Our school stand at the science fair shows how a text message becomes Morse code. We need a cardboard robot head that plays incoming messages and can be opened to show visitors the circuit.

1. Quantity: one head this year, with no series to follow.
2. Looks: walls and top grey like sheet metal, two round eyes at least 55 mm across, a mouth and an antenna.
3. Function: it takes text from a web page over Wi-Fi and plays it at 5 words a minute, with eyes and tone together. People 3 m away must notice both.
4. It must use the two boards that our pupils have programmed. One is an Arduino Uno R3 (68.6 x 53.3 mm, 50 mA). The other is a CC3000 radio module (40 x 26 mm, nine pins at 2.54 mm, up to 350 mA at 5 V).
5. Power: one USB port, 5 V and 500 mA at most. The same lead loads the program, and pulling it stops everything.
6. Standing size: within 220 x 220 mm and 400 mm high, without the lead. Mass under 500 g, without the lead.
7. Anyone must be able to uncover the circuit in seconds, without tools, while it plays. The head must rest by itself both closed and fully open. Fully open, it must fit on a desk 600 mm deep.
8. Pupils must be able to change the circuit by hand without soldering. Keep at least six spare leads in the head, with no live loose ends.
9. Handling: the antenna takes 5 N sideways at its tip while someone holds the head. The head may also be left hanging from its supply lead.
10. Use is indoors, in a dry hall.

Our workshop has printers, laser cutters, saws, a lathe, a mill, sheet-metal tools, a sewing machine and a soldering bench. We buy from packaging, timber, plastics, hardware and electronics suppliers.

# The design

**What one head on a desk has to stand**

With only one copy, no part can justify a mould or a die. I buy what exists, cut the rest flat, and print or turn the few round pieces.

The loads are small, but they act on paper. The two worst are 5 N at the antenna's tip and the head hanging from its lead, which is also 5 N at the 500 g limit. Power is tight: the two boards take 400 of the 500 mA, so eyes and sound must share 100 mA.

**A box that opens backwards**

For the shell I compare solid card with corrugated board. Solid card 3 mm thick weighs about 2.1 kg/m², against 0.55 for single-wall B flute. The corrugated carton and its base weigh 115 + 17 = 132 g. In solid card they would come to about 500 g, which uses up the whole limit. So I buy a half-slotted carton, 194 x 150 x 225 mm outside, and turn it upside down. Its flaps close the top and the bottom stays open.

The width comes from the controller. With its USB plug in, it takes 108 mm along the back wall, and the cable still needs a grip and a bend before it leaves through the side.

There are three ways to reach the circuit. A hatch in the back hides it from visitors. A lift-off box pulls on the 16 leads between the head and the circuit. A head that tips back on a flap shows everything and keeps the leads connected, so I take that. A carton's own bottom flap would be only 75 mm deep and would not reach under the face. I use a separate corrugated pad, 192 x 162 mm, which reaches under all four walls and 12 mm behind the back one.

The breadboard sits on this flap: half size, 400 points, 83 x 55 mm. The radio plugs straight into it. The controller would also fit beside it, in the 113 mm left free, and would then need no loom across the hinge. But that is where hands and spare leads go, so I put the controller inside the back wall on four snap-in supports and accept the loom.

**A hinge made of tape**

A metal hinge needs screws, and the board's liners are only 0.25 mm thick. Tape spreads the load along 186 mm. Clear PET film runs from the flap, round the back wall's cut edge and up its inside. A narrow cloth strip closes the outside corner. The wall's edge bears on the flap, so on the desk the tapes only locate it. The film is 0.15 mm thick and lies double under the wall. That makes 0.3 mm, the same as the tape under the face, so the closed head stands level.

I estimate the head at 240 g, with its centre of mass 78 mm in front of the hinge and 160 mm above it. Lifting it takes 0.24 x 9.81 x 0.078 = 0.18 N m, or about 1.2 N upwards at the face. It passes its balance point at atan(78/160) = 26° open. Below that it falls shut, and above it falls onto its back, where it rests on the flap's tail and its own top edge. I draw it at 45°, with the antenna ball leaning on a wall behind the desk.

**Grey skin, without metal**

Aluminium tape would look right but would screen the radio. Grey cloth duct tape does not. The strips are 48 mm wide and 0.3 mm thick, laid at a 43 mm pitch so that they lap by 5 mm. The eyes need something else: a 62 mm dome is wider than one strip, so its rim would sit across a step. There I use one sheet 134 mm high, cut from a 150 mm roll. This sheet and the strips would leave a spot of about 8 x 5 mm bare at each upper corner of the side walls. A 16 mm square of the same tape covers it. Snipped at its corner, it folds round both edges as far as the edge strip's end, and laps 5 mm onto the top strip and 8 mm onto the sheet. All tapes are laser-cut flat with their holes, then laid on by hand. The holes in the tape guide the knife through the carton.

**Eyes, mouth and antenna**

The eyes are domes with a 1.4 mm wall, printed in white resin. Forming them from sheet would need a mould for two pieces. A boss under the crown stops a 5 mm LED by its flange, so that its tip stands 1 mm proud. The mouth is a thin card label carrying a bought piezo sounder, 31 mm across. It draws 3 mA, where a small loudspeaker would want an amplifier and more current.

The antenna ball is resin too, 36 mm across. Solid, it would weigh about 28 g at the highest point of the head; with a 1.2 mm wall it weighs about 6 g. Two 3 mm drains let the uncured resin out through its socket.

The stalk is a 15 mm pine dowel with 10 mm tenons. A force of 5 N at the ball's top acts 123 mm above the lower tenon: 617 N mm over a section modulus of 98 mm³ gives 6.3 MPa. Doubled for the sharp shoulder, it is still far below pine's 80 MPa or so. The card is the weak part, because the stalk stands exactly on the seam where the top flaps meet. A 6 mm plywood backer, 34 x 80 mm, bridges that seam from below, in the 38 mm gap between the inner flaps. Its glue face spreads the leverage over both flaps: 617 N mm over 80 x 34²/6 = 15,400 mm³ is about 0.04 MPa.

**Current and leads**

Both LEDs hang on one 150 ohm resistor. With about 25 ohms inside the controller's pin, they share (5 − 2)/175 = 17 mA. The sounder has 220 ohms in its splice, which holds each switching edge to about 20 mA. The total is 50 + 350 + 17 + 3 = 420 mA.

The loom is five twisted pairs and a ground lead, with each fast data line wound with a quiet one. Crimp plugs join it to the controller, and pegs in three sockets stop a plug going in turned round. Tapes hold the loom on both sides of the hinge, with at least 30 mm of slack when the head lies on its back. The supply cable leaves through the right wall, where lying down cannot crush it. Its 12 x 13 mm hole passes the 10.5 x 11.5 mm plug.

Seven spare jumpers are parked in dead rows of the breadboard, so their loose pins carry nothing.

**Putting it together**

The breadboard, radio and resistor go on the flap first. I tape the carton, then fit the mouth, eyes and antenna. The controller gets its supports and plugs on the bench and goes in through the open bottom, followed by the supply plug and the lead tapes. The head is set on the flap and the outside hinge strip laid. Then it goes on its back for the inside film and the last plugs. For service, the controller unsnaps and every lead on the breadboard pulls out by hand.

**Against the brief**

1. One copy: met, with no tooling.
2. Looks: the eyes are 62 mm, and four patches close the grey skin at the upper corners: met.
3. Speed: a 0.24 s dot gives 1.2/0.24 = 5 words a minute; that the pupils' program keeps it, with eyes and tone together, isn't shown yet. Wi-Fi reception and being noticed at 3 m are to be tested; if nobody notices, it needs brighter LEDs or a louder sounder.
4. Both boards are used: met.
5. Power: 420 of the 500 mA on one lead, met by calculation. It also loads the program and is the only supply, so pulling it stops everything.
6. Size: 196 x 194 mm over tapes, eyes and flap, and 352 mm high, within 220 x 220 x 400 mm: met. Mass: 240 g for the head and 75 g for the flap with its circuit make 315 g. The leads may add some tens of grams, within the 185 g left: met by estimate, and to be weighed.
7. Access: one tilt by hand, no tools. It rests closed and on its back, takes 500 of the 600 mm of desk when fully open, and plays on, still plugged in: met.
8. Rewiring on the breadboard is by plug, with seven spare leads and no live loose ends: met. Only the joints at the eyes, the sounder and the ground lead are soldered.
9. Antenna: the stalk is met by calculation; the glued card is to be tested, and needs a longer backer if it gives. Hanging from the lead is to be tested over hours, since only tape grips it; if that creeps, a clamp wider than the hole must go on inside.
10. Dry hall: met. The cut board edges would not stand wet.

Some weak spots stay open. There is no latch, so the flap swings down if the head is lifted without a hand under it. The flap ends flush with the face, so fingers cannot get under the closed head, and it has to be tipped by its sides until the flap gets a finger notch. About 0.5 N backwards at the ball tips the head over. A hook-and-loop tab from face to flap must stop the swinging. To stop the tipping, the flap must also be held down on the desk, or head and flap go over together at about 0.8 N. Two LEDs on one resistor may not glow equally; each needs its own. The radio's loom plug has no key against turning round, and needs one. The right wall's lower edge stays bare until it is taped too.

design.py (build123d, millimetres) builds the pieces and their assembly, and ends with product, the parts list, where each made piece names the folder of its shop programs. Its other words: bodies: what moves as one, the first standing still; joins: how the copies of a body hold; joints: a tree, each at 0 in the pose drawn; holds_by: the pair that keeps a setting, or hand, or load; stops: copies that meet at the end of a range; cables: drawn only; order: each copy with the way it comes from, and how far; show: about six seconds of the product at work; flexes: a piece that bends as the hinge; slings: cloth or cord fast to two bodies; in_place: wound, tied or threaded where it sits; yearly: how many are made in a year; spec: the ratings, loads, sizes and flows of such a product. Part 1 of 2:

FILE: design.py
"""A taped cardboard head that flashes its eyes and beeps Morse code, hinged on a flap that carries its breadboard.

Pupils, teeth, the mouth's border and the writing on the flags are ink, and are left off.
"""
import math

from build123d import *


# ---- Corrugated board as sold: single wall, B flute, 550 g/m2
BOARD, LINER, MEDIUM = 3, 0.25, 0.2
FLUTE_PITCH, FLUTE_R = 6.5, 1.3
FLUTE_FLANK = 50  # degrees
FLUTES_WIDE, FLUTES_DEEP = 57, 43

# ---- Head: a half-slotted carton (FEFCO 0200) upside down; its origin is the middle of the open bottom
WIDTH, DEPTH, HEIGHT = 194, 150, 225
OUTER_R, INNER_R = 2.5, 0.75  # creases
BUTT = 0.1  # gap where two edges meet
TOP_FLAP = DEPTH / 2  # all four, so that the outer two meet
JOINT_TAB, JOINT_FLUTES, JOINT_SHORT = 32, 9, 6  # the carton's glued lap, inside the right wall
BAND_SEAM = 0  # in the back wall

# ---- Duct tape; layer 1 lies on the board, layer 2 laps over layer 1, and so on
# A tape keeps its layer's height beside a lap, where it is really pressed down
TAPE, TAPE_WIDE, TAPE_PITCH = 0.3, 48, 43
SKIN = 2 * TAPE
MOUTH_BAND_Z, EYE_BAND_Z = TAPE_PITCH, 2 * TAPE_PITCH
EYE_BAND_HIGH = 134  # without a seam, cut from a 150 roll
TOP_TAPE_DROP = 25  # down the sides
EDGE_TAPE_DROP = 9
EDGE_TAPE_LONG = WIDTH - 2 * OUTER_R
RIM_END, RIM_SEAM, RIM_TAPE_OUT, RIM_PATCH_OUT = 88, -52, 5, 7
SIDE_TAPE_LONG, SIDE_TAPE_OUT = 138, 21
PATCH_X, PATCH_Z, PATCH_HIGH = 22, 193, 27
BROW_TAPE_Z, BROW_TAPE_HIGH, BROW_TAPE_SIDE = 205, 15, 7
CORNER_TAPE_HIGH, CORNER_TAPE_SIDE = 42, 39
CROWN_PATCH = 11  # its flat part, on a side wall
TAPE_R = 0.5  # folds over a cut edge

# ---- Flap and hinge
FLAP_WIDE = 192  # reaches under all four walls
FLAP_TAIL = 12  # behind the back wall, whose edge bears on it while the head is tipped
FLAP_DEEP = DEPTH + FLAP_TAIL
TIP = 45  # degrees open, leaning on the wall
FILM, FILM_R = TAPE / 2, 0.25  # clear tape; folded double under the back wall, it is as thick as the rim tape under the face
HINGE_Y, HINGE_Z, HINGE_LONG = BOARD + TAPE, BOARD + FILM, 186  # along the back wall's outer edge
LYING = 90 + math.degrees((HINGE_Z - SKIN) / HEIGHT)  # on its back, with its top edge on the desk
COUNTER_LEAF = FLAP_TAIL - 1  # of the tape outside the hinge

# ---- Face
EYE_X, EYE_Z, EYE_R = 37, 147, 31
EYE_WALL = 1.4
EYE_HOLE = 5  # for the leads
EYE_SPOT, LED_PROUD = 6.5, 1
LED_D, LED_FLANGE_D, LED_FLANGE, LED_HIGH, LED_LEG, LED_WIRE, LED_PITCH = 5, 5.8, 1, 8.6, 4, 0.5, 2.5  # T-1 3/4 lamp
LED_SEAT_D, LED_BOSS_D = LED_D + 0.2, 8
LED_Z = EYE_R + LED_PROUD - LED_HIGH
GLUE_BEAD, GLUE_ARC = 3.5, 110
MOUTH_WIDE, MOUTH_HIGH, MOUTH_Z, LABEL = 148, 54, 50, 0.2
SOUNDER_D, SOUNDER_HIGH, SOUND_HOLE = 31, 6, 6
RIDGE_RADII, RIDGE_R = (4.5, 9, 13.5), 1.5
DIAPHRAGM_D, DIAPHRAGM, DIAPHRAGM_Z, CERAMIC_D = 27, 0.2, 2, 20
TERMINAL_UP, TERMINAL_PITCH, TERMINAL_D, TERMINAL_OUT = 11, 2.5, 0.8, 7
SOUNDER_HOLE = 6  # for the terminals

# ---- Antenna, in the middle of the top
BALL_D, BALL_Z = 36, 331
BALL_WALL, BALL_DRAIN = 1.2, 3
STALK_D = 15
TENON_D, TENON_LONG, TENON_LEAD, TENON_HOLE = 10, 10, 1, 10.2
BACKER_WIDE, BACKER_LONG, BACKER = 34, 80, 6  # under both outer flaps of the top, between the inner ones, to spread the stalk's leverage
BALL_SEAT = math.sqrt(BALL_D**2 - STALK_D**2) / 2  # centre to the flat that sits on the stalk
STALK_LONG = round(BALL_Z - BALL_SEAT - HEIGHT - SKIN)
COLLAR = 2

# ---- Breadboard: 400 points at 2.54, 7.62 across the channel
PITCH, ROWS = 2.54, 30
BREAD_X, BREAD_Y = 48, -68.5
BREAD_WIDE, BREAD_LONG, BREAD_HIGH, BACKING = 55, 83, 8.5, 0.5
BREAD_TOP = BOARD + BACKING + BREAD_HIGH
CHANNEL, SOCKET, LUG_PITCH, LUG_Y = 3, 1, 22.5, 28
COLUMNS = {**{c: (k - 5.5) * PITCH for k, c in enumerate("abcde")}, **{c: (k + 1.5) * PITCH for k, c in enumerate("fghij")}, "+": -9.5 * PITCH, "-": -8.5 * PITCH}
RAILS = [side * COLUMNS[c] for side in (1, -1) for c in "+-"]
RAIL_ROWS = [k + 0.5 for k in range(1, ROWS) if k % 6]
STRIP_CLIP, RAIL_CLIP, CLIP_WIDE, CLIP_HIGH, CLIP_METAL, CLIP_JAWS = 12.4, 73.4, 1.6, 7, 0.2, 0.55
PIN = 0.64  # header pins, jumper pins and the solid tips of the stranded leads

# ---- Radio, resistor and wires
RADIO_LONG, RADIO_WIDE, RADIO_EDGE, RADIO_ROW, RADIO_PINS, HEADER_HIGH, PCB = 40, 26, 2.3, 6, 9, 2.5, 1.6
RESISTOR_ROW, RESISTOR_LONG, RESISTOR_D, RESISTOR_UP, RESISTOR_WIRE = 17, 6.5, 2.4, 5, 0.6
RESISTOR_SPAN = COLUMNS["h"] - COLUMNS["e"]
WIRE, WIRE_BEND, TWIST, STRIPPED = 1.4, 5, 22, 7
JUMPER_PIN, JUMPER_SLEEVE, JUMPER_CRIMP, JUMPER_D = 8, 9, 4, 2.5
FLAG_WIDE, FLAG_LONG, FLAG_PAPER = 13, 11, 0.1
SPLICE_D, TAP_D, TAP_LONG = 5.5, 4.4, 10
TONE_RESISTOR_LONG, TONE_RESISTOR_D, TONE_RESISTOR_SPAN = 3.4, 1.6, 10
USB_CABLE = 4

# ---- Controller on the inside of the back wall, an Arduino Uno R3 measured from the corner by its power jack
CONTROLLER_LONG, CONTROLLER_WIDE, CONTROLLER_X = 68.6, 53.3, -52
CONTROLLER_HOLES, CONTROLLER_HOLE = [(14, 2.5), (15.2, 50.8), (66, 7.6), (66, 35.6)], 3.2
HEADERS = {  # first socket, and the sockets in a row
    "signal": ((18.8, 50.8), "SCL SDA AREF GND1 D13 D12 D11 D10 D9 D8".split()),
    "digital": ((45.7, 50.8), "D7 D6 D5 D4 D3 D2 D1 D0".split()),
    "power": ((27.9, 2.5), "NC IOREF RESET 3V3 5V GND2 GND3 VIN".split()),
    "analogue": ((50.8, 2.5), "A0 A1 A2 A3 A4 A5".split()),
}
SOCKETS = {name: (x + k * PITCH, y) for (x, y), names in HEADERS.values() for k, name in enumerate(names)}
SOCKET_HIGH, SOCKET_DEEP = 8.5, 7
KEYED = ["SCL", "D2", "RESET"]  # pegged, so that no plug goes in turned round
SUPPORT_BASE, SUPPORT_HIGH, SUPPORT_POST, SUPPORT_BARB = (12.7, 12.7, 1.6), 8, 5, 0.35
USB_Y, USB_OUT, USB_SOCKET, USB_SOCKET_DEEP = 38.1, 6.2, (12, 10.9, 16.3), 8.9  # USB-B
USB_B, USB_A = ((8, 7.26, 11.75), (11.5, 10.5, 30)), ((12, 4.5, 12), (16, 8, 28))  # shell, grip
SUPPLY_Y, SUPPLY_Z, SUPPLY_HOLE = 45, 164, (12, 13)  # passes the USB-B plug
USB_TO_HOLE = DEPTH / 2 - BOARD - SUPPORT_HIGH - PCB - USB_SOCKET[1] / 2 - SUPPLY_Y
PLUG_HIGH, PLUG_FLOOR, PLUG_WAY, PLUG_PIN, PLUG_CRIMP = 14, 2, 1.6, 6.5, 10  # 2.54 crimp housings
PLUG_PINCH = 0.04  # a socket's springs pinch its plug across the thin side
CONTACT_JAWS = 0.4
RADIO_PLUG_ROW, RADIO_PLUG_WAYS = 6.5, 8

# ---- Tapes that take the leads' pull on both sides of the hinge; a lane holds one twisted pair
LANE, HOLD_FOOT, HOLD_WIDE, HOLD_NARROW = 2 * WIRE, 15, TAPE_WIDE / 2, TAPE_WIDE / 3
CABLE_TAPE_X = 56
LOOM_TAPE_X, LOOM_TAPE_Z, LOOM_LANES = 35, 104, 8
FLAP_TAPE_X, FLAP_TAPE_Y, FLAP_LANES = -6, -34, 6  # the first two lanes hold the loom's sockets
LEAD_TAPE_X = -30

UP = (Align.CENTER, Align.CENTER, Align.MIN)
DOWN = (Align.CENTER, Align.CENTER, Align.MAX)


# ---- Centre lines of folded paper and tape: (corners, radius, thickness)
def over(layer):
    """From the board's outside to the middle of a layer of tape."""
    return (layer - 0.5) * TAPE


def girth(out, seam):
    """Once round the four walls, from the seam in the back to the seam."""
    x, y = WIDTH / 2 + out, DEPTH / 2 + out
    return [(seam + BUTT / 2, y), (x, y), (x, -y), (-x, -y), (-x, y), (seam - BUTT / 2, y)]


def arch(half, top, foot):
    return [(-half, foot), (-half, top), (half, top), (half, foot)]


def band_line(layer):
    return girth(over(layer), BAND_SEAM), OUTER_R + over(layer), TAPE


def top_tape_line(layer):
    return arch(WIDTH / 2 + over(layer + 1), HEIGHT + over(layer), HEIGHT - TOP_TAPE_DROP), OUTER_R + over(layer), TAPE


def corner_line(side, start, along):
    """Round a front corner: from x = start on the face, and back along the side."""
    x, y = side * (WIDTH / 2 + over(2)), -DEPTH / 2 - over(2)
    return [(start, y), (x, y), (x, along - DEPTH / 2)], OUTER_R + over(2), TAPE


def edge_tape_line():
    x, y = DEPTH / 2 + over(3), HEIGHT + over(2)
    return [(x - TAPE_WIDE + EDGE_TAPE_DROP, y), (x, y), (x, HEIGHT - EDGE_TAPE_DROP)], OUTER_R + over(2), TAPE


def rim_tape_line(high):
    inside, outside = DEPTH / 2 - BOARD - over(1), DEPTH / 2 + over(2)
    return [(inside, TAPE_WIDE - high - BOARD), (inside, -over(1)), (outside, -over(1)), (outside, high)], TAPE_R, TAPE


def side_tape_line():
    outside = WIDTH / 2 + over(3)
    return [(WIDTH / 2 - BOARD, -over(1)), (outside, -over(1)), (outside, SIDE_TAPE_OUT)], TAPE_R, TAPE


def tipped(back, up):
    """A point of the head, measured from the hinge, in depth and height."""
    c, s = math.cos(math.radians(TIP)), math.sin(math.radians(TIP))
    return HINGE_Y + back * c + up * s, HINGE_Z - back * s + up * c


def hinge_line():
    """Along the flap to the hinge, back over the wall's cut edge, and up its inside."""
    inside, leaf = -BOARD - TAPE - FILM / 2, TAPE_WIDE / 2
    y, z = HINGE_Y + FILM / 2 / math.tan(math.radians(TIP)), BOARD + FILM / 2
    return [(y - leaf, z), (y, z), tipped(inside, 0), tipped(inside, leaf - BOARD)], FILM_R, FILM


def counter_line():
    """Along the flap's tail to the hinge, and up the wall's outside."""
    y, z = HINGE_Y + FILM / 2 * math.tan(math.radians(TIP) / 2), BOARD + FILM / 2
    return [(y + COUNTER_LEAF, z), (y, z), tipped(FILM / 2, COUNTER_LEAF)], FILM_R, FILM


def hold_line(wide, high, thickness=TAPE):
    """Over leads that lie on a wall, with a foot on each side."""
    x, y, top = (wide + thickness) / 2, thickness / 2, high + thickness / 2
    return [(-x - HOLD_FOOT, y), *arch(x, top, y), (x + HOLD_FOOT, y)], min(high / 3, 0.5), thickness


def flag_line():
    """Round the wire, which runs through the origin, and together at the free edge."""
    x = (WIRE + FLAG_PAPER) / 2
    return [(-FLAG_PAPER / 2, FLAG_LONG), (-x, -x), (x, -x), (FLAG_PAPER / 2, FLAG_LONG)], 0.5, FLAG_PAPER


def section(line, plane=Plane.XY):
    """The cut edge of a folded sheet."""
    corners, radius, thickness = line
    with BuildSketch(plane) as edge:
        with BuildLine():
            FilletPolyline(*corners, radius=radius)
        trace(line_width=thickness)
    return edge.sketch


def strip(line, wide, holes=None):
    """A folded strip that stands on z = 0, less the room of its holes."""
    with BuildPart() as part:
        extrude(section(line), amount=wide, dir=(0, 0, 1))
        if holes:
            add(holes, mode=Mode.SUBTRACT)
    return part.part


def punches(places, plane):
    """Holes (x, y, size) through a wall that lies on the plane; size is a diameter, or a slot's width and height."""
    with BuildPart() as part:
        with BuildSketch(plane):
            for x, y, size in places:
                with Locations((x, y)):
                    if isinstance(size, tuple):
                        Rectangle(*size)
                    else:
                        Circle(size / 2)
        extrude(amount=2 * BOARD, both=True)
    return part.part


# ---- Holes through the head's walls
FACE_WALL, RIGHT_WALL, TOP_WALL = Plane.XZ.offset(DEPTH / 2), Plane.YZ.offset(WIDTH / 2), Plane.XY.offset(HEIGHT)
EYE_HOLES = [(side * EYE_X, EYE_Z, EYE_HOLE) for side in (-1, 1)]
SOUNDER_HOLES = [(0, MOUTH_Z + TERMINAL_UP, SOUNDER_HOLE)]
SUPPLY_HOLES = [(SUPPLY_Y, SUPPLY_Z, SUPPLY_HOLE)]


def lowered(holes, z):
    return [(x, y - z, size) for x, y, size in holes]


BROW_LINE = corner_line(1, PATCH_X + TAPE_WIDE + BUTT, BROW_TAPE_SIDE)
CORNER_LINE = corner_line(-1, -RIM_END - BUTT, CORNER_TAPE_SIDE)
RIM_TAPE_LONG, RIM_PATCH_LONG = RIM_END - RIM_SEAM, RIM_END + RIM_SEAM - BUTT
CABLE_LINE, LEAD_LINE = hold_line(USB_CABLE, USB_CABLE), hold_line(LANE, WIRE)
LOOM_LINE, FLAP_LINE = hold_line(LOOM_LANES * LANE, LANE), hold_line(FLAP_LANES * LANE, PITCH, FILM)


# ---- Board
def flutes(count):
    """The hollows of corrugated board, in a row along x about the board's middle; they stand on each liner in turn."""
    flank, floor = math.radians(FLUTE_FLANK), LINER - BOARD / 2
    apex = FLUTE_PITCH / 4 * math.tan(flank) - MEDIUM / 2 / math.cos(flank)
    foot = (apex - floor) / math.tan(flank)
    with BuildSketch() as hollow:
        Polygon((-foot, floor), (foot, floor), (0, apex), align=None)
        fillet(hollow.vertices().sort_by(Axis.Y)[-1], FLUTE_R)
    with BuildSketch() as row:
        with GridLocations(FLUTE_PITCH, 0, count // 2 + 1, 1):
            add(hollow.sketch)
        with GridLocations(FLUTE_PITCH, 0, count // 2, 1):
            add(hollow.sketch, rotation=180)
    return row.sketch


def make_carton():
    """Bought glued up. Its five holes are pierced with a knife after taping, through the holes in the tape"""
    wide, deep, high = WIDTH - 2 * BOARD, DEPTH - 2 * BOARD, HEIGHT - BOARD
    across, along = flutes(FLUTES_WIDE), flutes(FLUTES_DEEP)
    tab = Pos((wide - BOARD) / 2, (JOINT_TAB - deep) / 2, JOINT_SHORT) * Rot(0, 0, 90)
    tab_high = high - BOARD - 2 * JOINT_SHORT
    panels = [(tab * flutes(JOINT_FLUTES), tab_high), (Plane.XZ.offset(-deep / 2) * Pos(0, high + BOARD / 2) * across, deep)]  # lap, outer flaps
    for half in (Rot(0, 0, 0), Rot(0, 0, 180)):  # face and back, sides, inner flaps
        panels.append((half * Pos(0, (DEPTH - BOARD) / 2) * across, high))
        panels.append((half * Pos((WIDTH - BOARD) / 2, 0) * Rot(0, 0, 90) * along, high))
        panels.append((half * Location(Plane.YZ.offset(wide / 2 - TOP_FLAP)) * Pos(0, high - BOARD / 2) * along, TOP_FLAP))
    with BuildPart() as part:
        Box(WIDTH, DEPTH, HEIGHT, align=UP)
        fillet(part.edges().filter_by(lambda edge: edge.center().Z > 0), OUTER_R)
        with BuildSketch():
            RectangleRounded(wide, deep, INNER_R)
        extrude(amount=high - BOARD, mode=Mode.SUBTRACT)
        Box(wide - 2 * TOP_FLAP, deep, high, align=UP, mode=Mode.SUBTRACT)  # between the inner flaps
        with Locations((0, 0, high)):  # seam of the outer flaps
            Box(wide, 2 * BUTT, BOARD, align=UP, mode=Mode.SUBTRACT)
        with Locations(tab):
            Box(JOINT_TAB, BOARD, tab_high, align=UP)
        add([punches(EYE_HOLES + SOUNDER_HOLES, FACE_WALL), punches(SUPPLY_HOLES, RIGHT_WALL), punches([(0, 0, TENON_HOLE)], TOP_WALL)], mode=Mode.SUBTRACT)
        add([extrude(row, amount=long, mode=Mode.PRIVATE) for row, long in panels], mode=Mode.SUBTRACT)
    return part.part


def make_flap():
    with BuildPart() as part:
        Box(FLAP_WIDE, FLAP_DEEP, BOARD)
        extrude(Plane.XZ * flutes(FLUTES_WIDE), amount=FLAP_DEEP / 2, both=True, mode=Mode.SUBTRACT)
    return part.part


# ---- Tape
def make_chin_band():
    return strip(band_line(1), TAPE_WIDE)


def make_mouth_band():
    return strip(band_line(2), TAPE_WIDE, punches(lowered(SOUNDER_HOLES, MOUTH_BAND_Z), FACE_WALL))


def make_eye_band():
    return strip(band_line(1), EYE_BAND_HIGH, punches(lowered(EYE_HOLES, EYE_BAND_Z), FACE_WALL) + punches(lowered(SUPPLY_HOLES, EYE_BAND_Z), RIGHT_WALL))


def make_top_tape():
    return strip(top_tape_line(1), TAPE_WIDE)


def make_antenna_tape():
    return strip(top_tape_line(2), TAPE_WIDE, punches([(0, TAPE_WIDE / 2, TENON_HOLE)], Plane.XZ.offset(-HEIGHT)))


def make_edge_tape():
    return strip(edge_tape_line(), EDGE_TAPE_LONG)


def make_rim_tape():
    return strip(rim_tape_line(RIM_TAPE_OUT), RIM_TAPE_LONG)


def make_rim_patch():
    return strip(rim_tape_line(RIM_PATCH_OUT), RIM_PATCH_LONG)


def make_side_tape():
    return strip(side_tape_line(), SIDE_TAPE_LONG)


def make_brow_tape():
    return strip(BROW_LINE, BROW_TAPE_HIGH)


def make_corner_tape():
    return strip(CORNER_LINE, CORNER_TAPE_HIGH)


def make_tape_patch():
    with BuildPart() as part:
        Box(TAPE_WIDE, PATCH_HIGH, TAPE, align=Align.MIN)
    return part.part


def blunt_corner(radius):
    """A block whose upper corner is rounded about the origin."""
    with BuildPart() as part:
        with Locations((radius, radius, radius)):
            Box(TAPE_WIDE, TAPE_WIDE, TAPE_WIDE, align=Align.MAX)
        fillet(part.edges(), radius)
    return part.part


def make_crown_patch():
    """Flat on a side wall, and folded round its top and upright edges as far as the edge tape."""
    with BuildPart() as part:
        add(blunt_corner(OUTER_R + 2 * TAPE))
        with Locations((BUTT - TAPE, -CROWN_PATCH, -CROWN_PATCH)):
            Box(TAPE_WIDE, TAPE_WIDE, TAPE_WIDE, align=Align.MIN, mode=Mode.INTERSECT)
        add(blunt_corner(OUTER_R + TAPE), mode=Mode.SUBTRACT)
    return part.part


def make_hinge_tape():
    return strip(hinge_line(), HINGE_LONG)


def make_counter_tape():
    return strip(counter_line(), HINGE_LONG)


def make_cable_tape():  # grips the supply cable behind its hole
    return strip(CABLE_LINE, HOLD_WIDE)


def make_loom_tape():  # grips the loom and the eye leads on the back wall
    return strip(LOOM_LINE, HOLD_WIDE)


def make_flap_tape():  # grips the loom on the flap
    return strip(FLAP_LINE, HOLD_NARROW)


def make_lead_tape():  # grips the sounder's leads behind the mouth
    return strip(LEAD_LINE, HOLD_NARROW)


def make_wire_flag():
    return strip(flag_line(), FLAG_WIDE)


# ---- Face and antenna
def make_mouth_label():
    with BuildPart() as part:
        with BuildSketch():
            Rectangle(MOUTH_WIDE, MOUTH_HIGH)
            with Locations((0, TERMINAL_UP)):
                Circle(SOUNDER_HOLE / 2, mode=Mode.SUBTRACT)
        extrude(amount=LABEL)
    return part.part


def make_eye_dome():
    with BuildPart() as part:
        with BuildSketch(Plane.XZ):
            Circle(EYE_R)
            Circle(EYE_R - EYE_WALL, mode=Mode.SUBTRACT)
            with Locations((0, LED_Z + LED_FLANGE)):  # boss that the lamp's flange stops on
                Rectangle(LED_BOSS_D, EYE_R - EYE_WALL / 2 - LED_Z - LED_FLANGE, align=(Align.CENTER, Align.MIN))
            Rectangle(EYE_R, EYE_R, align=Align.MIN, mode=Mode.INTERSECT)
        revolve(axis=Axis.Z)
        with Locations((0, 0, EYE_R)):
            CounterSinkHole(LED_SEAT_D / 2, EYE_SPOT / 2)
    return part.part


def make_antenna_stalk():
    with BuildPart() as part:
        Cylinder(STALK_D / 2, STALK_LONG, align=UP)
        with Locations((0, 0, -TENON_LONG)):
            Cylinder(TENON_D / 2, STALK_LONG + 2 * TENON_LONG, align=UP)
        ends = part.edges().filter_by(GeomType.CIRCLE).sort_by(Axis.Z)
        chamfer([ends[0], ends[-1]], TENON_LEAD)
    return part.part


def make_stalk_backer():
    with BuildPart() as part:
        with BuildSketch():
            Rectangle(BACKER_WIDE, BACKER_LONG)
            Circle(TENON_HOLE / 2, mode=Mode.SUBTRACT)
        extrude(amount=BACKER)
    return part.part


def make_stalk_tape():
    with BuildPart() as part:
        with BuildSketch():
            Circle(STALK_D / 2 + TAPE)
            Circle(STALK_D / 2, mode=Mode.SUBTRACT)
            Rectangle(BUTT, STALK_D, align=(Align.CENTER, Align.MIN), mode=Mode.SUBTRACT)
        extrude(amount=STALK_LONG)
    return part.part


def make_antenna_ball():
    """Hollow, about its centre, with a socket for the stalk's tenon."""
    with BuildPart() as part:
        with BuildSketch(Plane.XZ):
            Circle(BALL_D / 2)
            Circle(BALL_D / 2 - BALL_WALL, mode=Mode.SUBTRACT)
            with Locations((0, -BALL_SEAT)):
                Rectangle(STALK_D, TENON_LONG, align=(Align.CENTER, Align.MIN))
                Rectangle(BALL_D, 2 * BALL_D, align=Align.MIN, mode=Mode.INTERSECT)
        revolve(axis=Axis.Z)
        with Locations(Plane.XY.offset(-BALL_SEAT).reverse()):
            CounterSinkHole(TENON_HOLE / 2, TENON_HOLE / 2 + 0.5, depth=TENON_LONG + 1)
        floor = -math.sqrt((BALL_D / 2 - BALL_WALL) ** 2 - (STALK_D / 2) ** 2)
        with Locations((0, 0, floor + 0.4 * BALL_DRAIN)):  # two drains from the hollow's lowest ring into the socket
            Cylinder(BALL_DRAIN / 2, STALK_D + 1, rotation=(0, 90, 0), mode=Mode.SUBTRACT)
    return part.part


def make_eye_glue():
    with BuildPart() as part:
        with BuildSketch(Plane.XZ):
            with Locations((EYE_R, 0)):
                Ellipse(GLUE_BEAD, GLUE_BEAD / 2)
            Circle(EYE_R, mode=Mode.SUBTRACT)
            split(bisect_by=Plane.XZ, keep=Keep.BOTTOM)
        revolve(axis=Axis.Z, revolution_arc=GLUE_ARC)
    return part.part


def make_ball_glue():
    with BuildPart() as part:
        with BuildSketch(Plane.XZ):
            with Locations((STALK_D / 2 + TAPE, -BALL_SEAT)):
                Circle(COLLAR)
            Circle(BALL_D / 2, mode=Mode.SUBTRACT)
            Rectangle(STALK_D + 2 * TAPE, 2 * BALL_D, mode=Mode.SUBTRACT)
        revolve(axis=Axis.Z)
    return part.part


# ---- Controller
def header_middle(name):
    (x, y), names = HEADERS[name]
    return x + (len(names) - 1) * PITCH / 2, y


def make_controller_board():
    """The controller's parts share one origin, on the board's top."""
    step = CONTROLLER_LONG - PITCH
    with BuildPart() as part:
        with BuildSketch():
            Polygon((0, 0), (step, 0), (step, 2.5), (CONTROLLER_LONG, 5.1), (CONTROLLER_LONG, 37.8), (step, 40.4), (step, 51.8), (64.5, CONTROLLER_WIDE), (0, CONTROLLER_WIDE), align=None)
            with Locations(*CONTROLLER_HOLES):
                Circle(CONTROLLER_HOLE / 2, mode=Mode.SUBTRACT)
        extrude(amount=-PCB)
    return part.part


def make_controller_headers():
    with BuildPart() as part:
        for name, (_, names) in HEADERS.items():
            with Locations(header_middle(name)):
                Box(len(names) * PITCH, PITCH, SOCKET_HIGH, align=UP)
        with BuildSketch(Plane.XY.offset(SOCKET_HIGH)):
            with Locations(*SOCKETS.values()):
                Rectangle(SOCKET, PIN - PLUG_PINCH)
        extrude(amount=-SOCKET_DEEP, mode=Mode.SUBTRACT)
    return part.part


def make_controller_chips():
    with BuildPart() as part:
        with Locations((46.4, 16.4)):  # ATmega328P in its socket
            Box(35.6, 10, 7.5, align=UP)
        with Locations((20, 34.5)):  # USB bridge
            Box(5, 5, 1, align=UP)
        with Locations((19, 26)):  # crystal
            Box(11, 4.6, 3.5, align=UP)
        with Locations((6, 49.5)):  # reset button
            Box(6, 6, 3.5, align=UP)
        with Locations((7.5, 17.5)):  # regulator
            Box(3.5, 6.5, 1.6, align=UP)
        with Locations((18, 9), (25, 9)):  # capacitors
            Cylinder(3.15, 5.8, align=UP)
        with Locations((4.8, 7.6)):  # power jack, unused
            Box(13.2, 9, 11, align=UP)
            with Locations((-4, 0, 6.5)):
                Cylinder(3.15, 12, rotation=(0, 90, 0), mode=Mode.SUBTRACT)
    return part.part


def make_board_support():
    """Stuck on by its base; the board snaps over its split barb, and comes off when that is pinched."""
    peg = CONTROLLER_HOLE / 2 - 0.05
    with BuildPart() as part:
        Box(*SUPPORT_BASE, align=UP)
        Cylinder(SUPPORT_POST / 2, SUPPORT_HIGH, align=UP)
        Cylinder(peg, SUPPORT_HIGH + PCB, align=UP)
        with Locations((0, 0, SUPPORT_HIGH + PCB)):
            Cone(CONTROLLER_HOLE / 2 + SUPPORT_BARB, 1, 3, align=UP)
        with Locations((0, 0, 2 * SUPPORT_BASE[2])):
            Box(1.2, SUPPORT_POST, 2 * SUPPORT_HIGH, align=UP, mode=Mode.SUBTRACT)
    return part.part


def make_key_peg():
    with BuildPart() as part:
        Box(SOCKET, PIN, PLUG_PIN, align=DOWN)
    return part.part


def make_usb_socket():
    """USB-B; its mouth lies on z = 0 and the plug goes in along +z."""
    wide, high, _ = USB_B[0]
    with BuildPart() as part:
        Box(*USB_SOCKET, align=UP)
        Box(wide + 0.05, high - PLUG_PINCH, USB_SOCKET_DEEP, align=UP, mode=Mode.SUBTRACT)
    return part.part


def usb_shell(size):
    with BuildPart() as part:
        with BuildSketch():
            RectangleRounded(*size[:2], 0.4)
        extrude(amount=size[2])
        with Locations((0, size[1] / 6, size[2])):
            Box(size[0] - 1.2, size[1] / 3, size[2] - 1, align=DOWN, mode=Mode.SUBTRACT)
    return part.part


def usb_grip(size):
    wide, high, long = size
    with BuildPart() as part:
        with BuildSketch():
            RectangleRounded(wide, high, 0.3 * high)
        extrude(amount=-0.7 * long)
        with Locations((0, 0, -long)):
            Cone(USB_CABLE / 2 + 0.4, USB_CABLE / 2 + 1.2, 0.3 * long, align=UP)
    return part.part


def make_usb_plug_shell():
    return usb_shell(USB_B[0])


def make_usb_plug_grip():
    return usb_grip(USB_B[1])


def make_supply_plug_shell():
    return usb_shell(USB_A[0])


def make_supply_plug_grip():
    return usb_grip(USB_A[1])


def housing(ways):
    """A 2.54 crimp housing that stands on z = 0, with its ways along x."""
    with BuildPart() as part:
        Box(ways * PITCH, PITCH - 0.1, PLUG_HIGH, align=UP)
        with GridLocations(PITCH, 0, ways, 1):
            Box(PIN, PIN, PLUG_FLOOR, align=UP, mode=Mode.SUBTRACT)
            with Locations((0, 0, PLUG_FLOOR)):
                Box(PLUG_WAY, PLUG_WAY, PLUG_HIGH, align=UP, mode=Mode.SUBTRACT)
    return part.part


def make_signal_plug():
    return housing(len(HEADERS["signal"][1]))


def make_loom_plug():
    return housing(RADIO_PLUG_WAYS)


def make_loom_pin():
    with BuildPart() as part:
        with Locations((0, 0, PLUG_FLOOR)):
            Box(PIN, PIN, PLUG_FLOOR + PLUG_PIN, align=DOWN)
            Box(PLUG_WAY, PLUG_WAY, PLUG_CRIMP - PLUG_FLOOR, align=UP)
        chamfer(part.edges().group_by(Axis.Z)[0], 0.2)
    return part.part


def make_jumper_socket():
    """A housing of one way; its mouth lies on z = 0, against the jumper's sleeve."""
    with BuildPart() as part:
        Box(PITCH, PITCH, PLUG_HIGH, align=DOWN)
        Box(SOCKET, SOCKET, PLUG_FLOOR, align=DOWN, mode=Mode.SUBTRACT)
        with Locations((0, 0, -PLUG_FLOOR)):
            Box(PLUG_WAY, PLUG_WAY, PLUG_HIGH, align=DOWN, mode=Mode.SUBTRACT)
    return part.part


def make_socket_contact():
    """Two jaws that stand a little closer than a pin is thick, in their housing's coordinates."""
    with BuildPart() as part:
        with Locations((0, 0, -PLUG_FLOOR)):
            Box(PLUG_WAY, SOCKET, PLUG_CRIMP - PLUG_FLOOR, align=DOWN)
            Box(PLUG_WAY, CONTACT_JAWS, PLUG_PIN, align=DOWN, mode=Mode.SUBTRACT)
        with Locations((0, 0, -PLUG_CRIMP)):
            Box(PLUG_WAY, PLUG_WAY, 1, align=UP)
    return part.part


# ---- Lamps and sounder
def make_led():
    with BuildPart() as part:
        Cylinder(LED_FLANGE_D / 2, LED_FLANGE, align=UP)
        Cylinder(LED_D / 2, LED_HIGH - LED_D / 2, align=UP)
        with Locations((0, 0, LED_HIGH - LED_D / 2)):
            Sphere(LED_D / 2)
        with GridLocations(LED_PITCH, 0, 2, 1):
            Box(LED_WIRE, LED_WIRE, LED_LEG, align=DOWN)
    return part.part


def make_joint_sleeve():  # shrunk over a soldered leg and its wire
    with BuildPart() as part:
        Cylinder(1.1, 2 * LED_LEG, align=DOWN)
        Box(LED_WIRE - 0.04, LED_WIRE - 0.04, LED_LEG, align=DOWN, mode=Mode.SUBTRACT)
        with Locations((0, 0, -LED_LEG / 2)):
            Cylinder(WIRE / 2, 2 * LED_LEG, align=DOWN, mode=Mode.SUBTRACT)
    return part.part


def make_sounder_front():
    deck = SOUNDER_HIGH - RIDGE_R
    with BuildPart() as part:
        with BuildSketch(Plane.XZ) as half:
            with Locations((SOUND_HOLE / 2, 0)):
                Rectangle((SOUNDER_D - SOUND_HOLE) / 2, deck + RIDGE_R / 2, align=Align.MIN)
            fillet(half.vertices().group_by(Axis.Y)[-1], 1)
            with Locations(*[(r, deck) for r in RIDGE_RADII]):
                Ellipse(RIDGE_R - 0.05, RIDGE_R)
            Rectangle(DIAPHRAGM_D / 2 - 1, deck - 0.5, align=Align.MIN, mode=Mode.SUBTRACT)  # resonant cavity
            Rectangle(DIAPHRAGM_D / 2, DIAPHRAGM_Z + DIAPHRAGM, align=Align.MIN, mode=Mode.SUBTRACT)
        revolve(axis=Axis.Z)
    return part.part


def make_sounder_back():
    with BuildPart() as part:
        Cylinder(DIAPHRAGM_D / 2, DIAPHRAGM_Z, align=UP)
        with Locations((0, 0, DIAPHRAGM_Z)):
            Hole(DIAPHRAGM_D / 2 - 0.8, depth=1)  # leaves the ring that bears the diaphragm
        with Locations((0, TERMINAL_UP)), GridLocations(TERMINAL_PITCH, 0, 2, 1):
            Hole(TERMINAL_D / 2)
    return part.part


def make_sounder_diaphragm():
    with BuildPart() as part:
        Cylinder(DIAPHRAGM_D / 2, DIAPHRAGM, align=UP)
    return part.part


def make_sounder_ceramic():
    with BuildPart() as part:
        Cylinder(CERAMIC_D / 2, DIAPHRAGM, align=DOWN)
    return part.part


def sounder_terminal(reach, tip):
    """A pin through the back, with a contact arm that reaches inward and up to z = tip."""
    with BuildPart() as part:
        with Locations((0, 0, DIAPHRAGM_Z - 1)):
            Cylinder(TERMINAL_D / 2, TERMINAL_OUT + DIAPHRAGM_Z - 1, align=DOWN)
            with Locations((0, -reach / 2)):
                Box(1, reach + 1, 0.2, align=UP)
            with Locations((0, -reach)):
                Box(1, 0.6, tip - DIAPHRAGM_Z + 1, align=UP)
    return part.part


def make_ceramic_terminal():
    return sounder_terminal(5, DIAPHRAGM_Z - DIAPHRAGM)


def make_diaphragm_terminal():
    return sounder_terminal(0.2, DIAPHRAGM_Z)


# ---- Breadboard and what is plugged into it
def row_y(row):
    return ((ROWS + 1) / 2 - row) * PITCH


def make_breadboard_body():
    lugs = [(k * LUG_PITCH, -BREAD_LONG / 2) for k in (-1, 0, 1)] + [(-BREAD_WIDE / 2, side * LUG_Y) for side in (-1, 1)]
    with BuildPart() as part:
        Box(BREAD_WIDE, BREAD_LONG, BREAD_HIGH, align=UP)
        with Locations(*lugs):  # lugs, and opposite them the slots for the next board's
            Box(3.4, 3.4, 5, align=UP)
        with Locations(*[(-x, -y) for x, y in lugs]):
            Box(3.6, 3.6, 5, align=UP, mode=Mode.SUBTRACT)
        with Locations((0, 0, BREAD_HIGH)):
            Box(CHANNEL, BREAD_LONG, 2.5, align=DOWN, mode=Mode.SUBTRACT)
            with GridLocations(14.5 * PITCH, 0, 2, 1):  # seams of the rail strips
                Box(0.3, BREAD_LONG, 0.3, align=DOWN, mode=Mode.SUBTRACT)
        with BuildSketch():  # rooms for the clips
            with GridLocations(2 * COLUMNS["h"], PITCH, 2, ROWS):
                Rectangle(STRIP_CLIP, CLIP_WIDE)
            with Locations(*[(x, 0) for x in RAILS]):
                Rectangle(CLIP_WIDE, RAIL_CLIP)
        extrude(amount=CLIP_HIGH, mode=Mode.SUBTRACT)
        with BuildSketch(Plane.XY.offset(CLIP_HIGH)):
            with GridLocations(2 * COLUMNS["h"], 0, 2, 1), GridLocations(PITCH, PITCH, 5, ROWS):
                Rectangle(SOCKET, SOCKET)
            with Locations(*[(x, row_y(row)) for x in RAILS for row in RAIL_ROWS]):
                Rectangle(SOCKET, SOCKET)
        extrude(amount=BREAD_HIGH, mode=Mode.SUBTRACT)
    return part.part


def make_breadboard_backing():
    with BuildPart() as part:
        Box(BREAD_WIDE - 1, BREAD_LONG - 1, BACKING, align=UP)
    return part.part


def clip(long):
    """A waisted spring channel whose jaws stand a little closer than a pin is thick."""
    outside = [(CLIP_WIDE / 2, 0), (CLIP_WIDE / 2, 2), (CLIP_JAWS / 2 + CLIP_METAL, 5), (CLIP_JAWS / 2 + CLIP_METAL, 6), (CLIP_WIDE / 2, CLIP_HIGH)]
    half = outside + [(x - CLIP_METAL, max(z, CLIP_METAL)) for x, z in outside[::-1]]
    with BuildPart() as part:
        with BuildSketch(Plane.YZ):
            Polygon(*half, *[(-x, z) for x, z in half[::-1]], align=None)
        extrude(amount=long / 2, both=True)
    return part.part


def make_strip_clip():
    return clip(STRIP_CLIP)


def make_rail_clip():
    return clip(RAIL_CLIP)


def make_radio_carrier():
    """The radio's parts share one origin: the middle header pin, on the carrier's top."""
    with BuildPart() as part:
        with BuildSketch():
            with Locations((RADIO_LONG / 2 - RADIO_EDGE, 0)):
                RectangleRounded(RADIO_LONG, RADIO_WIDE, 2.5)
            with GridLocations(0, PITCH, 1, RADIO_PINS):
                Circle(0.5, mode=Mode.SUBTRACT)
            with Locations((RADIO_LONG - 7, RADIO_WIDE / 2 - 3)):
                Circle(1.25, mode=Mode.SUBTRACT)
        extrude(amount=-PCB)
    return part.part


def make_radio_shield():
    with BuildPart() as part:
        with Locations((18.5, 1)):
            Box(16.3, 13.5, 2.9, align=UP)
        fillet(part.edges().group_by(Axis.Z)[-1], 0.4)
    return part.part


def make_radio_chips():
    with BuildPart() as part:
        with Locations((6, -4)):  # level shifter
            Box(3.9, 8.7, 1.5, align=UP)
        with Locations((6, 7)):  # 3.3 V regulator
            Box(3, 4.5, 1.5, align=UP)
        with Locations((18, -9.5)), GridLocations(5, 0, 3, 1):
            Box(2, 1.25, 1, align=UP)
    return part.part


def make_radio_antenna():
    with BuildPart() as part:
        with Locations((RADIO_LONG - 6.5, -6)):
            Box(1.2, 8, 1, align=UP)
        with Locations((RADIO_LONG - 9, 2)), GridLocations(3, 0, 2, 1):
            Box(1.6, 0.8, 0.8, align=UP)
    return part.part


def make_radio_header():
    with BuildPart() as part:
        with BuildSketch(Plane.XY.offset(-PCB)):
            Rectangle(PITCH, RADIO_PINS * PITCH)
            with GridLocations(0, PITCH, 1, RADIO_PINS):
                Rectangle(PIN, PIN, mode=Mode.SUBTRACT)
        extrude(amount=-HEADER_HIGH)
    return part.part


def make_radio_pin():
    with BuildPart() as part:
        with Locations((0, 0, 1.4)):
            Box(PIN, PIN, 11.5, align=DOWN)
    return part.part


def make_resistor():
    with BuildPart() as part:
        Cylinder(RESISTOR_D / 2 - 0.2, RESISTOR_LONG, rotation=(0, 90, 0))
        with GridLocations(RESISTOR_LONG - 1.8, 0, 2, 1):  # end caps
            Cylinder(RESISTOR_D / 2, 1.8, rotation=(0, 90, 0))
        ends = part.edges().filter_by(GeomType.CIRCLE).sort_by(Axis.X)
        fillet([ends[0], ends[-1]], 0.6)
    return part.part


def make_resistor_lead():
    with BuildPart() as part:
        with BuildLine(Plane.XZ):
            FilletPolyline((RESISTOR_LONG / 2, 0), (RESISTOR_SPAN / 2, 0), (RESISTOR_SPAN / 2, -RESISTOR_UP - STRIPPED), radius=2.5)
        with BuildSketch(Plane.YZ.offset(RESISTOR_LONG / 2)):
            Circle(RESISTOR_WIRE / 2)
        sweep()
    return part.part


def make_tone_resistor():  # in the sounder's splice
    with BuildPart() as part:
        Cylinder(TONE_RESISTOR_D / 2, TONE_RESISTOR_LONG)
        fillet(part.edges().filter_by(GeomType.CIRCLE), 0.4)
        Cylinder(0.25, TONE_RESISTOR_SPAN)
    return part.part


def make_jumper_sleeve():
    with BuildPart() as part:
        Cylinder(JUMPER_D / 2, JUMPER_SLEEVE, align=UP)
        chamfer(part.edges().filter_by(GeomType.CIRCLE), 0.3)
        Cylinder(PIN / 2, JUMPER_SLEEVE, align=UP, mode=Mode.SUBTRACT)
        with Locations((0, 0, JUMPER_SLEEVE)):
            Hole(WIRE / 2, depth=JUMPER_SLEEVE - JUMPER_CRIMP)
    return part.part


def make_jumper_pin():
    with BuildPart() as part:
        with Locations((0, 0, JUMPER_CRIMP)):
            Cylinder(PIN / 2, JUMPER_CRIMP + JUMPER_PIN, align=DOWN)
        chamfer(part.edges().sort_by(Axis.Z)[0], 0.2)
    return part.part


def make_wire_end():
    with BuildPart() as part:
        with Locations((0, 0, 1)):
            Cylinder(PIN / 2, STRIPPED + 1, align=DOWN)
    return part.part


def make_splice_sleeve():
    with BuildPart() as part:
        with BuildSketch():
            Circle(SPLICE_D / 2)
            Circle(WIRE + 0.2, mode=Mode.SUBTRACT)
        extrude(amount=SPLICE_LONG)
        with Locations((0, 0, SPLICE_LONG / 3)):  # room for the resistor
            Cylinder(WIRE + TONE_RESISTOR_D / 2, TONE_RESISTOR_SPAN, mode=Mode.SUBTRACT)
    return part.part


def make_tap_sleeve():
    with BuildPart() as part:
        with BuildSketch():
            Circle(TAP_D / 2)
            Circle(WIRE + 0.4, mode=Mode.SUBTRACT)
        extrude(amount=TAP_LONG)
    return part.part


# ---- Places
HEAD = Pos(0, HINGE_Y, HINGE_Z) * Rot(-TIP, 0, 0) * Pos(0, -DEPTH / 2 - TAPE, FILM)
FACE = HEAD * Location(FACE_WALL)  # x across, y up, z outward
BACK = HEAD * Location(Plane.XZ.offset(BOARD - DEPTH / 2))  # x across, y up, z inward
EYES = [FACE * Pos(x, z, TAPE) for x, z, _ in EYE_HOLES]
CROWNS = [  # the head's upper corners: right front, right back, left back, left front
    HEAD * Rot(0, 0, turn) * Pos(WIDTH / 2 + TAPE - OUTER_R, side * (DEPTH / 2 + TAPE - OUTER_R), HEIGHT - OUTER_R) * Rot(roll, 0, 0)
    for turn in (0, 180) for side, roll in ((-1, 90), (1, 0))]
SOUNDER = FACE * Pos(0, MOUTH_Z, SKIN + LABEL)
STALK = HEAD * Pos(0, 0, HEIGHT + SKIN)
BALL = STALK * Pos(0, 0, STALK_LONG + BALL_SEAT)
CONTROLLER = BACK * Pos(CONTROLLER_X, SUPPLY_Z, SUPPORT_HIGH + PCB) * Rot(0, 0, 180) * Pos(-CONTROLLER_LONG / 2, -USB_Y)
USB = CONTROLLER * Pos(-USB_OUT, USB_Y, USB_SOCKET[1] / 2) * Rot(0, 90, 90)
USB_PLUG = USB * Pos(0, 0, USB_SOCKET_DEEP - USB_B[0][2])
SUPPLY_PLUG = Pos(118, 145, USB_A[1][1] / 2) * Rot(90, 0, 0)  # on the desk behind the head
BREAD = Pos(BREAD_X, BREAD_Y, BOARD + BACKING)
RADIO = Pos(BREAD_X + COLUMNS["e"], BREAD_Y + row_y(RADIO_ROW), BREAD_TOP + HEADER_HIGH + PCB)
RESISTOR = Pos(BREAD_X + COLUMNS["e"] + RESISTOR_SPAN / 2, BREAD_Y + row_y(RESISTOR_ROW), BREAD_TOP + RESISTOR_UP)
RADIO_PLUG = Pos(BREAD_X + COLUMNS["a"], BREAD_Y + row_y(RADIO_PLUG_ROW), BREAD_TOP) * Rot(0, 0, 90)
ACROSS = Rot(90, 90, 0)  # a strip drawn in depth and height, laid from left to right
# A holding tape's x lies across its leads, its y stands off the wall, and its z runs along them
CABLE_TAPE = BACK * Pos(CABLE_TAPE_X - HOLD_WIDE / 2, SUPPLY_Z) * ACROSS
LOOM_TAPE = BACK * Pos(LOOM_TAPE_X, LOOM_TAPE_Z + HOLD_WIDE / 2) * Rot(90, 0, 0)
FLAP_TAPE = Pos(FLAP_TAPE_X, FLAP_TAPE_Y + HOLD_NARROW / 2, BOARD) * Rot(90, 0, 0)
LEAD_TAPE = FACE * Pos(LEAD_TAPE_X + HOLD_NARROW / 2, MOUTH_Z + TERMINAL_UP, -BOARD) * Rot(0, 180, 0) * ACROSS


def hole(name, up=0):
    """A point over a breadboard hole, such as "d17" or "-16.5"."""
    return Vector(BREAD_X + COLUMNS[name[0]], BREAD_Y + row_y(float(name[1:])), BREAD_TOP + up)


def socket(name):
    """The mouth of one of the controller's sockets, such as "D13"."""
    return CONTROLLER * Pos(*SOCKETS[name], SOCKET_HIGH)


def lane_place(tape, lanes, lane, high):
    """Where a lane enters a holding tape."""
    return tape * Pos((lane - (lanes - 1) / 2) * LANE, high / 2)


def at(place, *point):
    return (place * Pos(*point)).position


def way(place, *direction):
    return at(place, *direction) - place.position


def aimed(start, end, x_dir=None):
    """A place at start whose z points to end."""
    z_dir = (Vector(end) - Vector(start)).normalized()
    return Location(Plane(start, x_dir=z_dir.cross(Vector(x_dir or (0, 1, 0))), z_dir=z_dir))


# ---- Wiring. Rows 2 to 10: the radio's 3V3, GND, VIN, CLK, MISO, MOSI, CS, VBEN, IRQ. Row 17: eyes; 22: their return; 27: tone.
# Jumpers: colour, hole, way (its last stretch carries the flag), the far pin's socket or its tip, where the flag points
# These two carry the eyes and the tone; their far pins are plugged into the loom's sockets under the flap tape
DRIVE_SOCKETS = {name: lane_place(FLAP_TAPE, FLAP_LANES, lane, PITCH) * Pos(0, 0, HOLD_NARROW) for lane, name in enumerate(("d17", "a27"))}
DRIVE_JUMPERS = [
    ("white", "d17", [(35, -76, 31), (24, -75, 32), (10, -83, 33), (-2, -94, 35), (-13, -97, 42), (-19, -87, 43), (-21, -74, 37)], DRIVE_SOCKETS["d17"], (2, 1, 1)),
    ("yellow", "a27", [(29, -106, 29), (18, -115, 27), (4, -113, 18), (-10, -109, 23), (-14, -97, 29), (-7, -84, 30)], DRIVE_SOCKETS["a27"], (-1, -1, 2)),
]
# The others lie loose with a bare pin, so each is parked in a dead row beside the one that it serves on the bench
JUMPERS = [
    *DRIVE_JUMPERS,
    ("white", "c11", [(32, -54, 33), (16, -56, 41), (1, -55, 36), (-10, -56, 29), (-22, -62, 22)], (-35, -83, 4), (0, 1, 1)),
    ("white", "b11", [(29, -59, 33), (16, -58, 36), (4, -60, 33), (-9, -63, 28), (-23, -65, 26), (-34, -63, 25), (-47, -55, 20)], (-63, -44, 4), (-1, 0, 2)),
    ("#1f6b4a", "b12", [(29, -62, 31), (14, -65, 37), (1, -68, 38), (-6, -65, 25), (-14, -73, 20), (-22, -79, 20), (-34, -83, 14)], (-51, -92, 4), (0, -1, -2)),
    ("orange", "f23", [(45, -88, 38), (36, -86, 46), (21, -78, 45), (7, -81, 45), (-4, -81, 37), (-12, -81, 29), (-22, -82, 19), (-26, -93, 11)], (-31, -114, 4), (3, 0, -1)),
    ("#e8e0a0", "a12", [(28, -62, 34), (14, -70, 44), (2, -82, 46), (-5, -90, 42), (-10, -96, 37), (-13, -101, 23)], (-22, -110, 4), (1, 0, 0)),
    ("#1c6b6b", "c12", [(31, -63, 35), (15, -62, 33), (2, -70, 37), (-4, -78, 35), (-8, -81, 30), (-16, -88, 19)], (-23, -105, 4), (2, 0, -1)),
    ("#1b2466", "b1", [(29, -31, 30), (11, -33, 30), (-6, -32, 27), (-20, -29, 19)], (-40, -28, 4), None),
]
# Jumpers with both ends plugged: 5 V and ground from the radio's rows to the rails
LINKS = [
    ("white", "c4", [(33, -41, 35), (21, -43, 40), (10, -41, 45), (6, -36, 38), (13, -32, 32), (21, -33, 29)], "+2.5"),
    ("black", "b3", [(32, -33, 29), (19, -42, 24), (12, -55, 25), (19, -67, 30)], "-16.5"),
]
# The loom's twisted pairs, as they lie under the loom tape: two leads (colour, controller's socket, hole that it feeds), way in the head, way down to the flap, lane there
# Each fast line is twisted with a quiet one: CLK with ground, MISO with 5 V, MOSI with VBEN; CS and IRQ move only between transfers
LOOM_PAIRS = [
    ((("#1b2466", "D12", "a6"), ("#4a1414", "5V", "a4")), [(25, 58, 78), (31, 44, 68), (42, 66, 46), (37, 68, 28), (22, 68, 17)], [(2, -9, 11)], 3),
    ((("#2a62b8", "D13", "a5"), ("black", "GND1", "a3")), [(29, 60, 80), (36, 44, 72), (42, 54, 42), (26, 60, 29), (11, 60, 17)], [(-5, -12, 12)], 2),
    ((("#3a3a3a", "D10", "a8"), ("#3b2a1a", "D3", "a10")), [(34, 60, 80), (42, 46, 72), (48, 58, 42), (40, 63, 25), (24, 64, 16)], [(6, -12, 13)], 4),
    ((("black", "D8", "d17"), ("#d8d838", "D9", "a27")), [(46, 60, 76), (57, 54, 42), (76, 50, 32), (86, 50, 19), (81, 50, 7), (63, 50, 15), (49, 52, 24)], [(24, -4, 26), (0, -5, 20), (-11, -12, 10)], None),
    ((("#1c6b6b", "D11", "a7"), ("#22302a", "D5", "a9")), [(50, 67, 70), (54, 67, 44), (52, 67, 26), (60, 66, 15)], [(50, -4, 12), (28, -6, 10), (8, -13, 8)], 5),
]
# Twisted pairs from the eyes: way to the loom tape, way on in the head, way over the flap, holes of anode and cathode
GREEN = "#b4c832"
EYE_PAIRS = [
    ([(-25, -30, 145), (20, 30, 142), (40, 60, 132)], [(48, 56, 80), (58, 40, 66)], [(31, -38, 41), (21, -58, 48), (33, -67, 49), (45, -73, 43), (55, -78, 35)], ("i17", "h22")),
    ([(42, -30, 145), (48, 30, 142), (46, 60, 132)], [(54, 58, 82), (66, 54, 68), (57, 56, 46), (49, 48, 27)], [(35, -38, 42), (26, -59, 51), (37, -71, 55), (47, -76, 48), (58, -80, 36)], ("j17", "j22")),
]
# In the red sleeve a ground lead from the controller is soldered to the left eye's cathode lead, and so grounds row 22
TAP, TAP_SOCKET = aimed(at(HEAD, 55, 42, 32), at(HEAD, 51, 42, 23)), "GND2"
# The sounder's red and black leads are spliced to a yellow and black pair, the red one through its resistor; the joints are staggered in the sleeve, so that they can't touch
SPLICE = ((-16, -38, 62), (-29, -37, 29))
SPLICE_LONG = math.dist(*SPLICE)
SOUNDER_LOOP = [(-46, -58, 64), (-30, -30, 80), (-16, -4, 84), (-12, 10, 68)]
SOUNDER_PAIR = ([(-34, -43, 22), (-39, -56, 20), (-34, -74, 23), (-24, -81, 24), (-13, -88, 27), (-2, -96, 27), (12, -104, 26)], ("c27", "-26.5"))
SUPPLY_ARC = [(132, 91, 138)]
SUPPLY_RUN = [(193, 167, 21), (192, 189, 5), (172, 208, 2), (143, 214, 3), (122, 200, 3)]  # its slack lies on the desk
RISE, RIGHTWARD = Vector(0, 0, 1), Vector(1, 0, 0)


def laid(stops):
    """Stops (body, point, direction or None); a free stop takes its direction from its neighbours."""
    points = [Vector(p) for _, p, _ in stops]
    legs = [Vector(), *((b - a).normalized() for a, b in zip(points, points[1:])), Vector()]
    return [[body, tuple(points[k]), tuple((legs[k] + legs[k + 1] if d is None else Vector(d)).normalized())] for k, (body, _, d) in enumerate(stops)]


def on_base(points):
    return [("base", p, None) for p in points]

def in_head(points):
    return [("head", at(HEAD, *p), None) for p in points]


def through(body, place, long, x=0, y=0):
    """Straight along the z of a tape or sleeve."""
    return [(body, at(place, x, y, z), way(place, 0, 0, 1)) for z in (0, long)]


def under_loom_tape(lane):
    return through("head", lane_place(LOOM_TAPE, LOOM_LANES, lane, LANE), HOLD_WIDE)


def cable(colour, stops, d=WIRE):
    return {"d": d, "finish": f"{colour} plastic", "through": laid(stops)}


def twisted(stops):
    """Two strands wound about a way; they run side by side over the free stretch from the head to the base."""
    path = Edge.make_spline([Vector(p) for _, p, _ in stops], [Vector(d) for _, _, d in laid(stops)], scale=False)
    marks = [path.param_at_point(Vector(p)) for _, p, _ in stops]
    gap = next(((marks[k], marks[k + 1]) for k in range(len(stops) - 1) if stops[k][0] != stops[k + 1][0]), None)
    steps = round(4 * path.length / TWIST)
    strands, side = ([], []), Vector(1, 0.3, 0)
    for k in range(steps + 1):
        u = k / steps
        ahead = path % u
        side = (side - ahead * side.dot(ahead)).normalized()
        if gap and gap[0] < u < gap[1]:
            continue
        body = stops[-1][0] if gap and u >= gap[1] else stops[0][0]
        for strand, out in zip(strands, (side * WIRE / 2, -side * WIRE / 2)):
            strand.append((body, path @ u + out, ahead + ahead.cross(out) * 2 * math.pi / TWIST))
        side = ahead.cross(side)
    return strands


def backward(stops):
    return [(body, p, None if d is None else -d) for body, p, d in stops[::-1]]


def plugged(name, source):
    """Down into a hole; a wire that comes in low arches over first."""
    end = hole(name, 1)
    level = Vector(end.X - source.X, end.Y - source.Y, 0).normalized()
    arched = [("base", end + (RISE - level) * WIRE_BEND, level)] if source.Z < end.Z + 2 * WIRE_BEND else []
    return [*arched, ("base", end, -RISE)]


def sleeved(place):
    """From a jumper's pin out through the back of its sleeve."""
    return [("base", at(place, 0, 0, z), way(place, 0, 0, 1)) for z in (JUMPER_CRIMP, JUMPER_SLEEVE)]


def far_end(end, points):
    return end if isinstance(end, Location) else aimed(end, points[-1]) * Pos(0, 0, JUMPER_PIN)


def flag_place(points, out):
    return aimed((Vector(points[-2]) + Vector(points[-1])) / 2, points[-1], -Vector(out)) * Pos(0, 0, -FLAG_WIDE / 2)


def jumper_cable(colour, name, points, end):
    flagged = [("base", p, Vector(points[-1]) - Vector(points[-2])) for p in points[-2:]]
    return cable(colour, sleeved(Pos(hole(name))) + on_base(points[:-2]) + flagged + backward(sleeved(far_end(end, points))))


def link_cable(colour, start, points, end):
    return cable(colour, sleeved(Pos(hole(start))) + on_base(points) + backward(sleeved(Pos(hole(end)))))


def from_controller(name):
    """From a pin's crimp out of its housing, and round toward the head's open end."""
    return [("head", at(socket(name), 0, y, z), way(socket(name), *d)) for y, z, d in (
        (0, PLUG_CRIMP, (0, 0, 1)), (0, PLUG_HIGH, (0, 0, 1)), (WIRE_BEND, PLUG_HIGH + WIRE_BEND, (0, 1, 0)))]


def to_loom_tape(lane):
    return in_head([(3 * lane - 14, 38, 140 + 2 * lane), (3 * lane + 18, 58, 131 + lane)]) + under_loom_tape(lane)


def to_radio_plug(lane):
    """Under the flap tape, then up and over."""
    place = lane_place(FLAP_TAPE, FLAP_LANES, lane, PITCH)
    return through("base", place, HOLD_NARROW) + on_base([at(place, x, up, HOLD_NARROW + z) for x, up, z in ((2, 8, 8), (9, 20, 14 - 2 * lane), (18, 26, 14 - 2 * lane))])


def loom_cables(lane, leads, inside, outside, flap_lane):
    stops = to_loom_tape(lane) + in_head(inside) + on_base(outside) + (to_radio_plug(flap_lane) if flap_lane else [])
    for (colour, start, end), strand in zip(leads, twisted(stops)):
        if end in DRIVE_SOCKETS:
            far = through("base", DRIVE_SOCKETS[end] * Pos(0, 0, -PLUG_HIGH), PLUG_HIGH - PLUG_CRIMP)
        else:
            far = [("base", hole(end, PLUG_HIGH + WIRE_BEND) - RIGHTWARD * WIRE_BEND, RIGHTWARD), *[("base", hole(end, z), -RISE) for z in (PLUG_HIGH, PLUG_CRIMP)]]
        yield cable(colour, from_controller(start) + strand + far)


def eye_cables(side, to_tape, inside, outside, holes):
    stations = (LED_PITCH, LED_Z - LED_LEG), (LED_PITCH, LED_Z - 2.5 * LED_LEG), (WIRE, 0), (WIRE, -2 * BOARD)
    tapped = [] if side else through("head", TAP, TAP_LONG)
    for n, strand in enumerate(twisted(in_head(to_tape) + under_loom_tape(LOOM_LANES - 2 + side) + in_head(inside) + tapped + on_base(outside))):
        stops = [("head", at(EYES[side], (n - 0.5) * apart, 0, z), way(EYES[side], 0, 0, -1)) for apart, z in stations] + strand + plugged(holes[n], strand[-1][1])
        if tapped and n:  # the cathode's lead meets the ground lead in the sleeve
            joint = min(range(len(stops)), key=lambda k: (stops[k][1] - at(TAP, 0, 0, TAP_LONG / 2)).length)
            beside = in_head([(x - LANE, y, z) for x, y, z in inside])
            yield cable("black", from_controller(TAP_SOCKET) + to_loom_tape(len(LOOM_PAIRS)) + beside + [tapped[0], stops[joint]])
            yield cable(GREEN, stops[:joint + 1])
            stops = stops[joint:]
        yield cable(GREEN, stops)


def sounder_cables(points, holes):
    sleeve, long = aimed(*SPLICE), SPLICE_LONG
    joints = (long / 3 - TONE_RESISTOR_SPAN / 2, long / 3 + TONE_RESISTOR_SPAN / 2), (2 * long / 3, 2 * long / 3)
    for n, strand in enumerate(twisted(on_base(points))):
        side, (upper, lower) = (n - 0.5) * WIRE, joints[n]
        terminal = ("head", at(SOUNDER, (n - 0.5) * TERMINAL_PITCH, TERMINAL_UP, -TERMINAL_OUT), way(SOUNDER, 0, 0, -1))
        bow = ("head", at(SOUNDER, side - WIRE_BEND, TERMINAL_UP + side, -TERMINAL_OUT - WIRE_BEND), -RIGHTWARD)
        loop = in_head([(x, y, z + side) for x, y, z in SOUNDER_LOOP])
        yield cable(("red", "black")[n], [terminal, bow, *through("head", LEAD_TAPE, HOLD_NARROW, side, WIRE / 2), *loop, *through("base", sleeve, upper, side)])
        yield cable(("yellow", "black")[n], through("base", sleeve * Pos(0, 0, lower), long - lower, side) + strand + plugged(holes[n], strand[-1][1]))


def jog(start, end):
    """Two equal arcs between two points that are both passed from left to right."""
    chord = (end - start).normalized()
    return [("head", start, RIGHTWARD), ("head", (start + end) / 2, 2 * chord.X * chord - RIGHTWARD), ("head", end, RIGHTWARD)]


def supply_cable():
    held = [at(CABLE_TAPE, 0, USB_CABLE / 2, z) for z in (0, HOLD_WIDE)]
    wall = [at(HEAD, WIDTH / 2 + x, SUPPLY_Y, SUPPLY_Z) for x in (-BOARD, BOARD)]
    inside = jog(at(USB_PLUG, 0, 0, -USB_B[1][2]), held[0]) + jog(held[1], wall[0]) + [("head", wall[1], RIGHTWARD)]
    plug = ("base", at(SUPPLY_PLUG, 0, 0, -USB_A[1][2]), way(SUPPLY_PLUG, 0, 0, 1))
    return cable("white", [*inside, *[("head", p, None) for p in SUPPLY_ARC], *on_base(SUPPLY_RUN), plug], USB_CABLE)
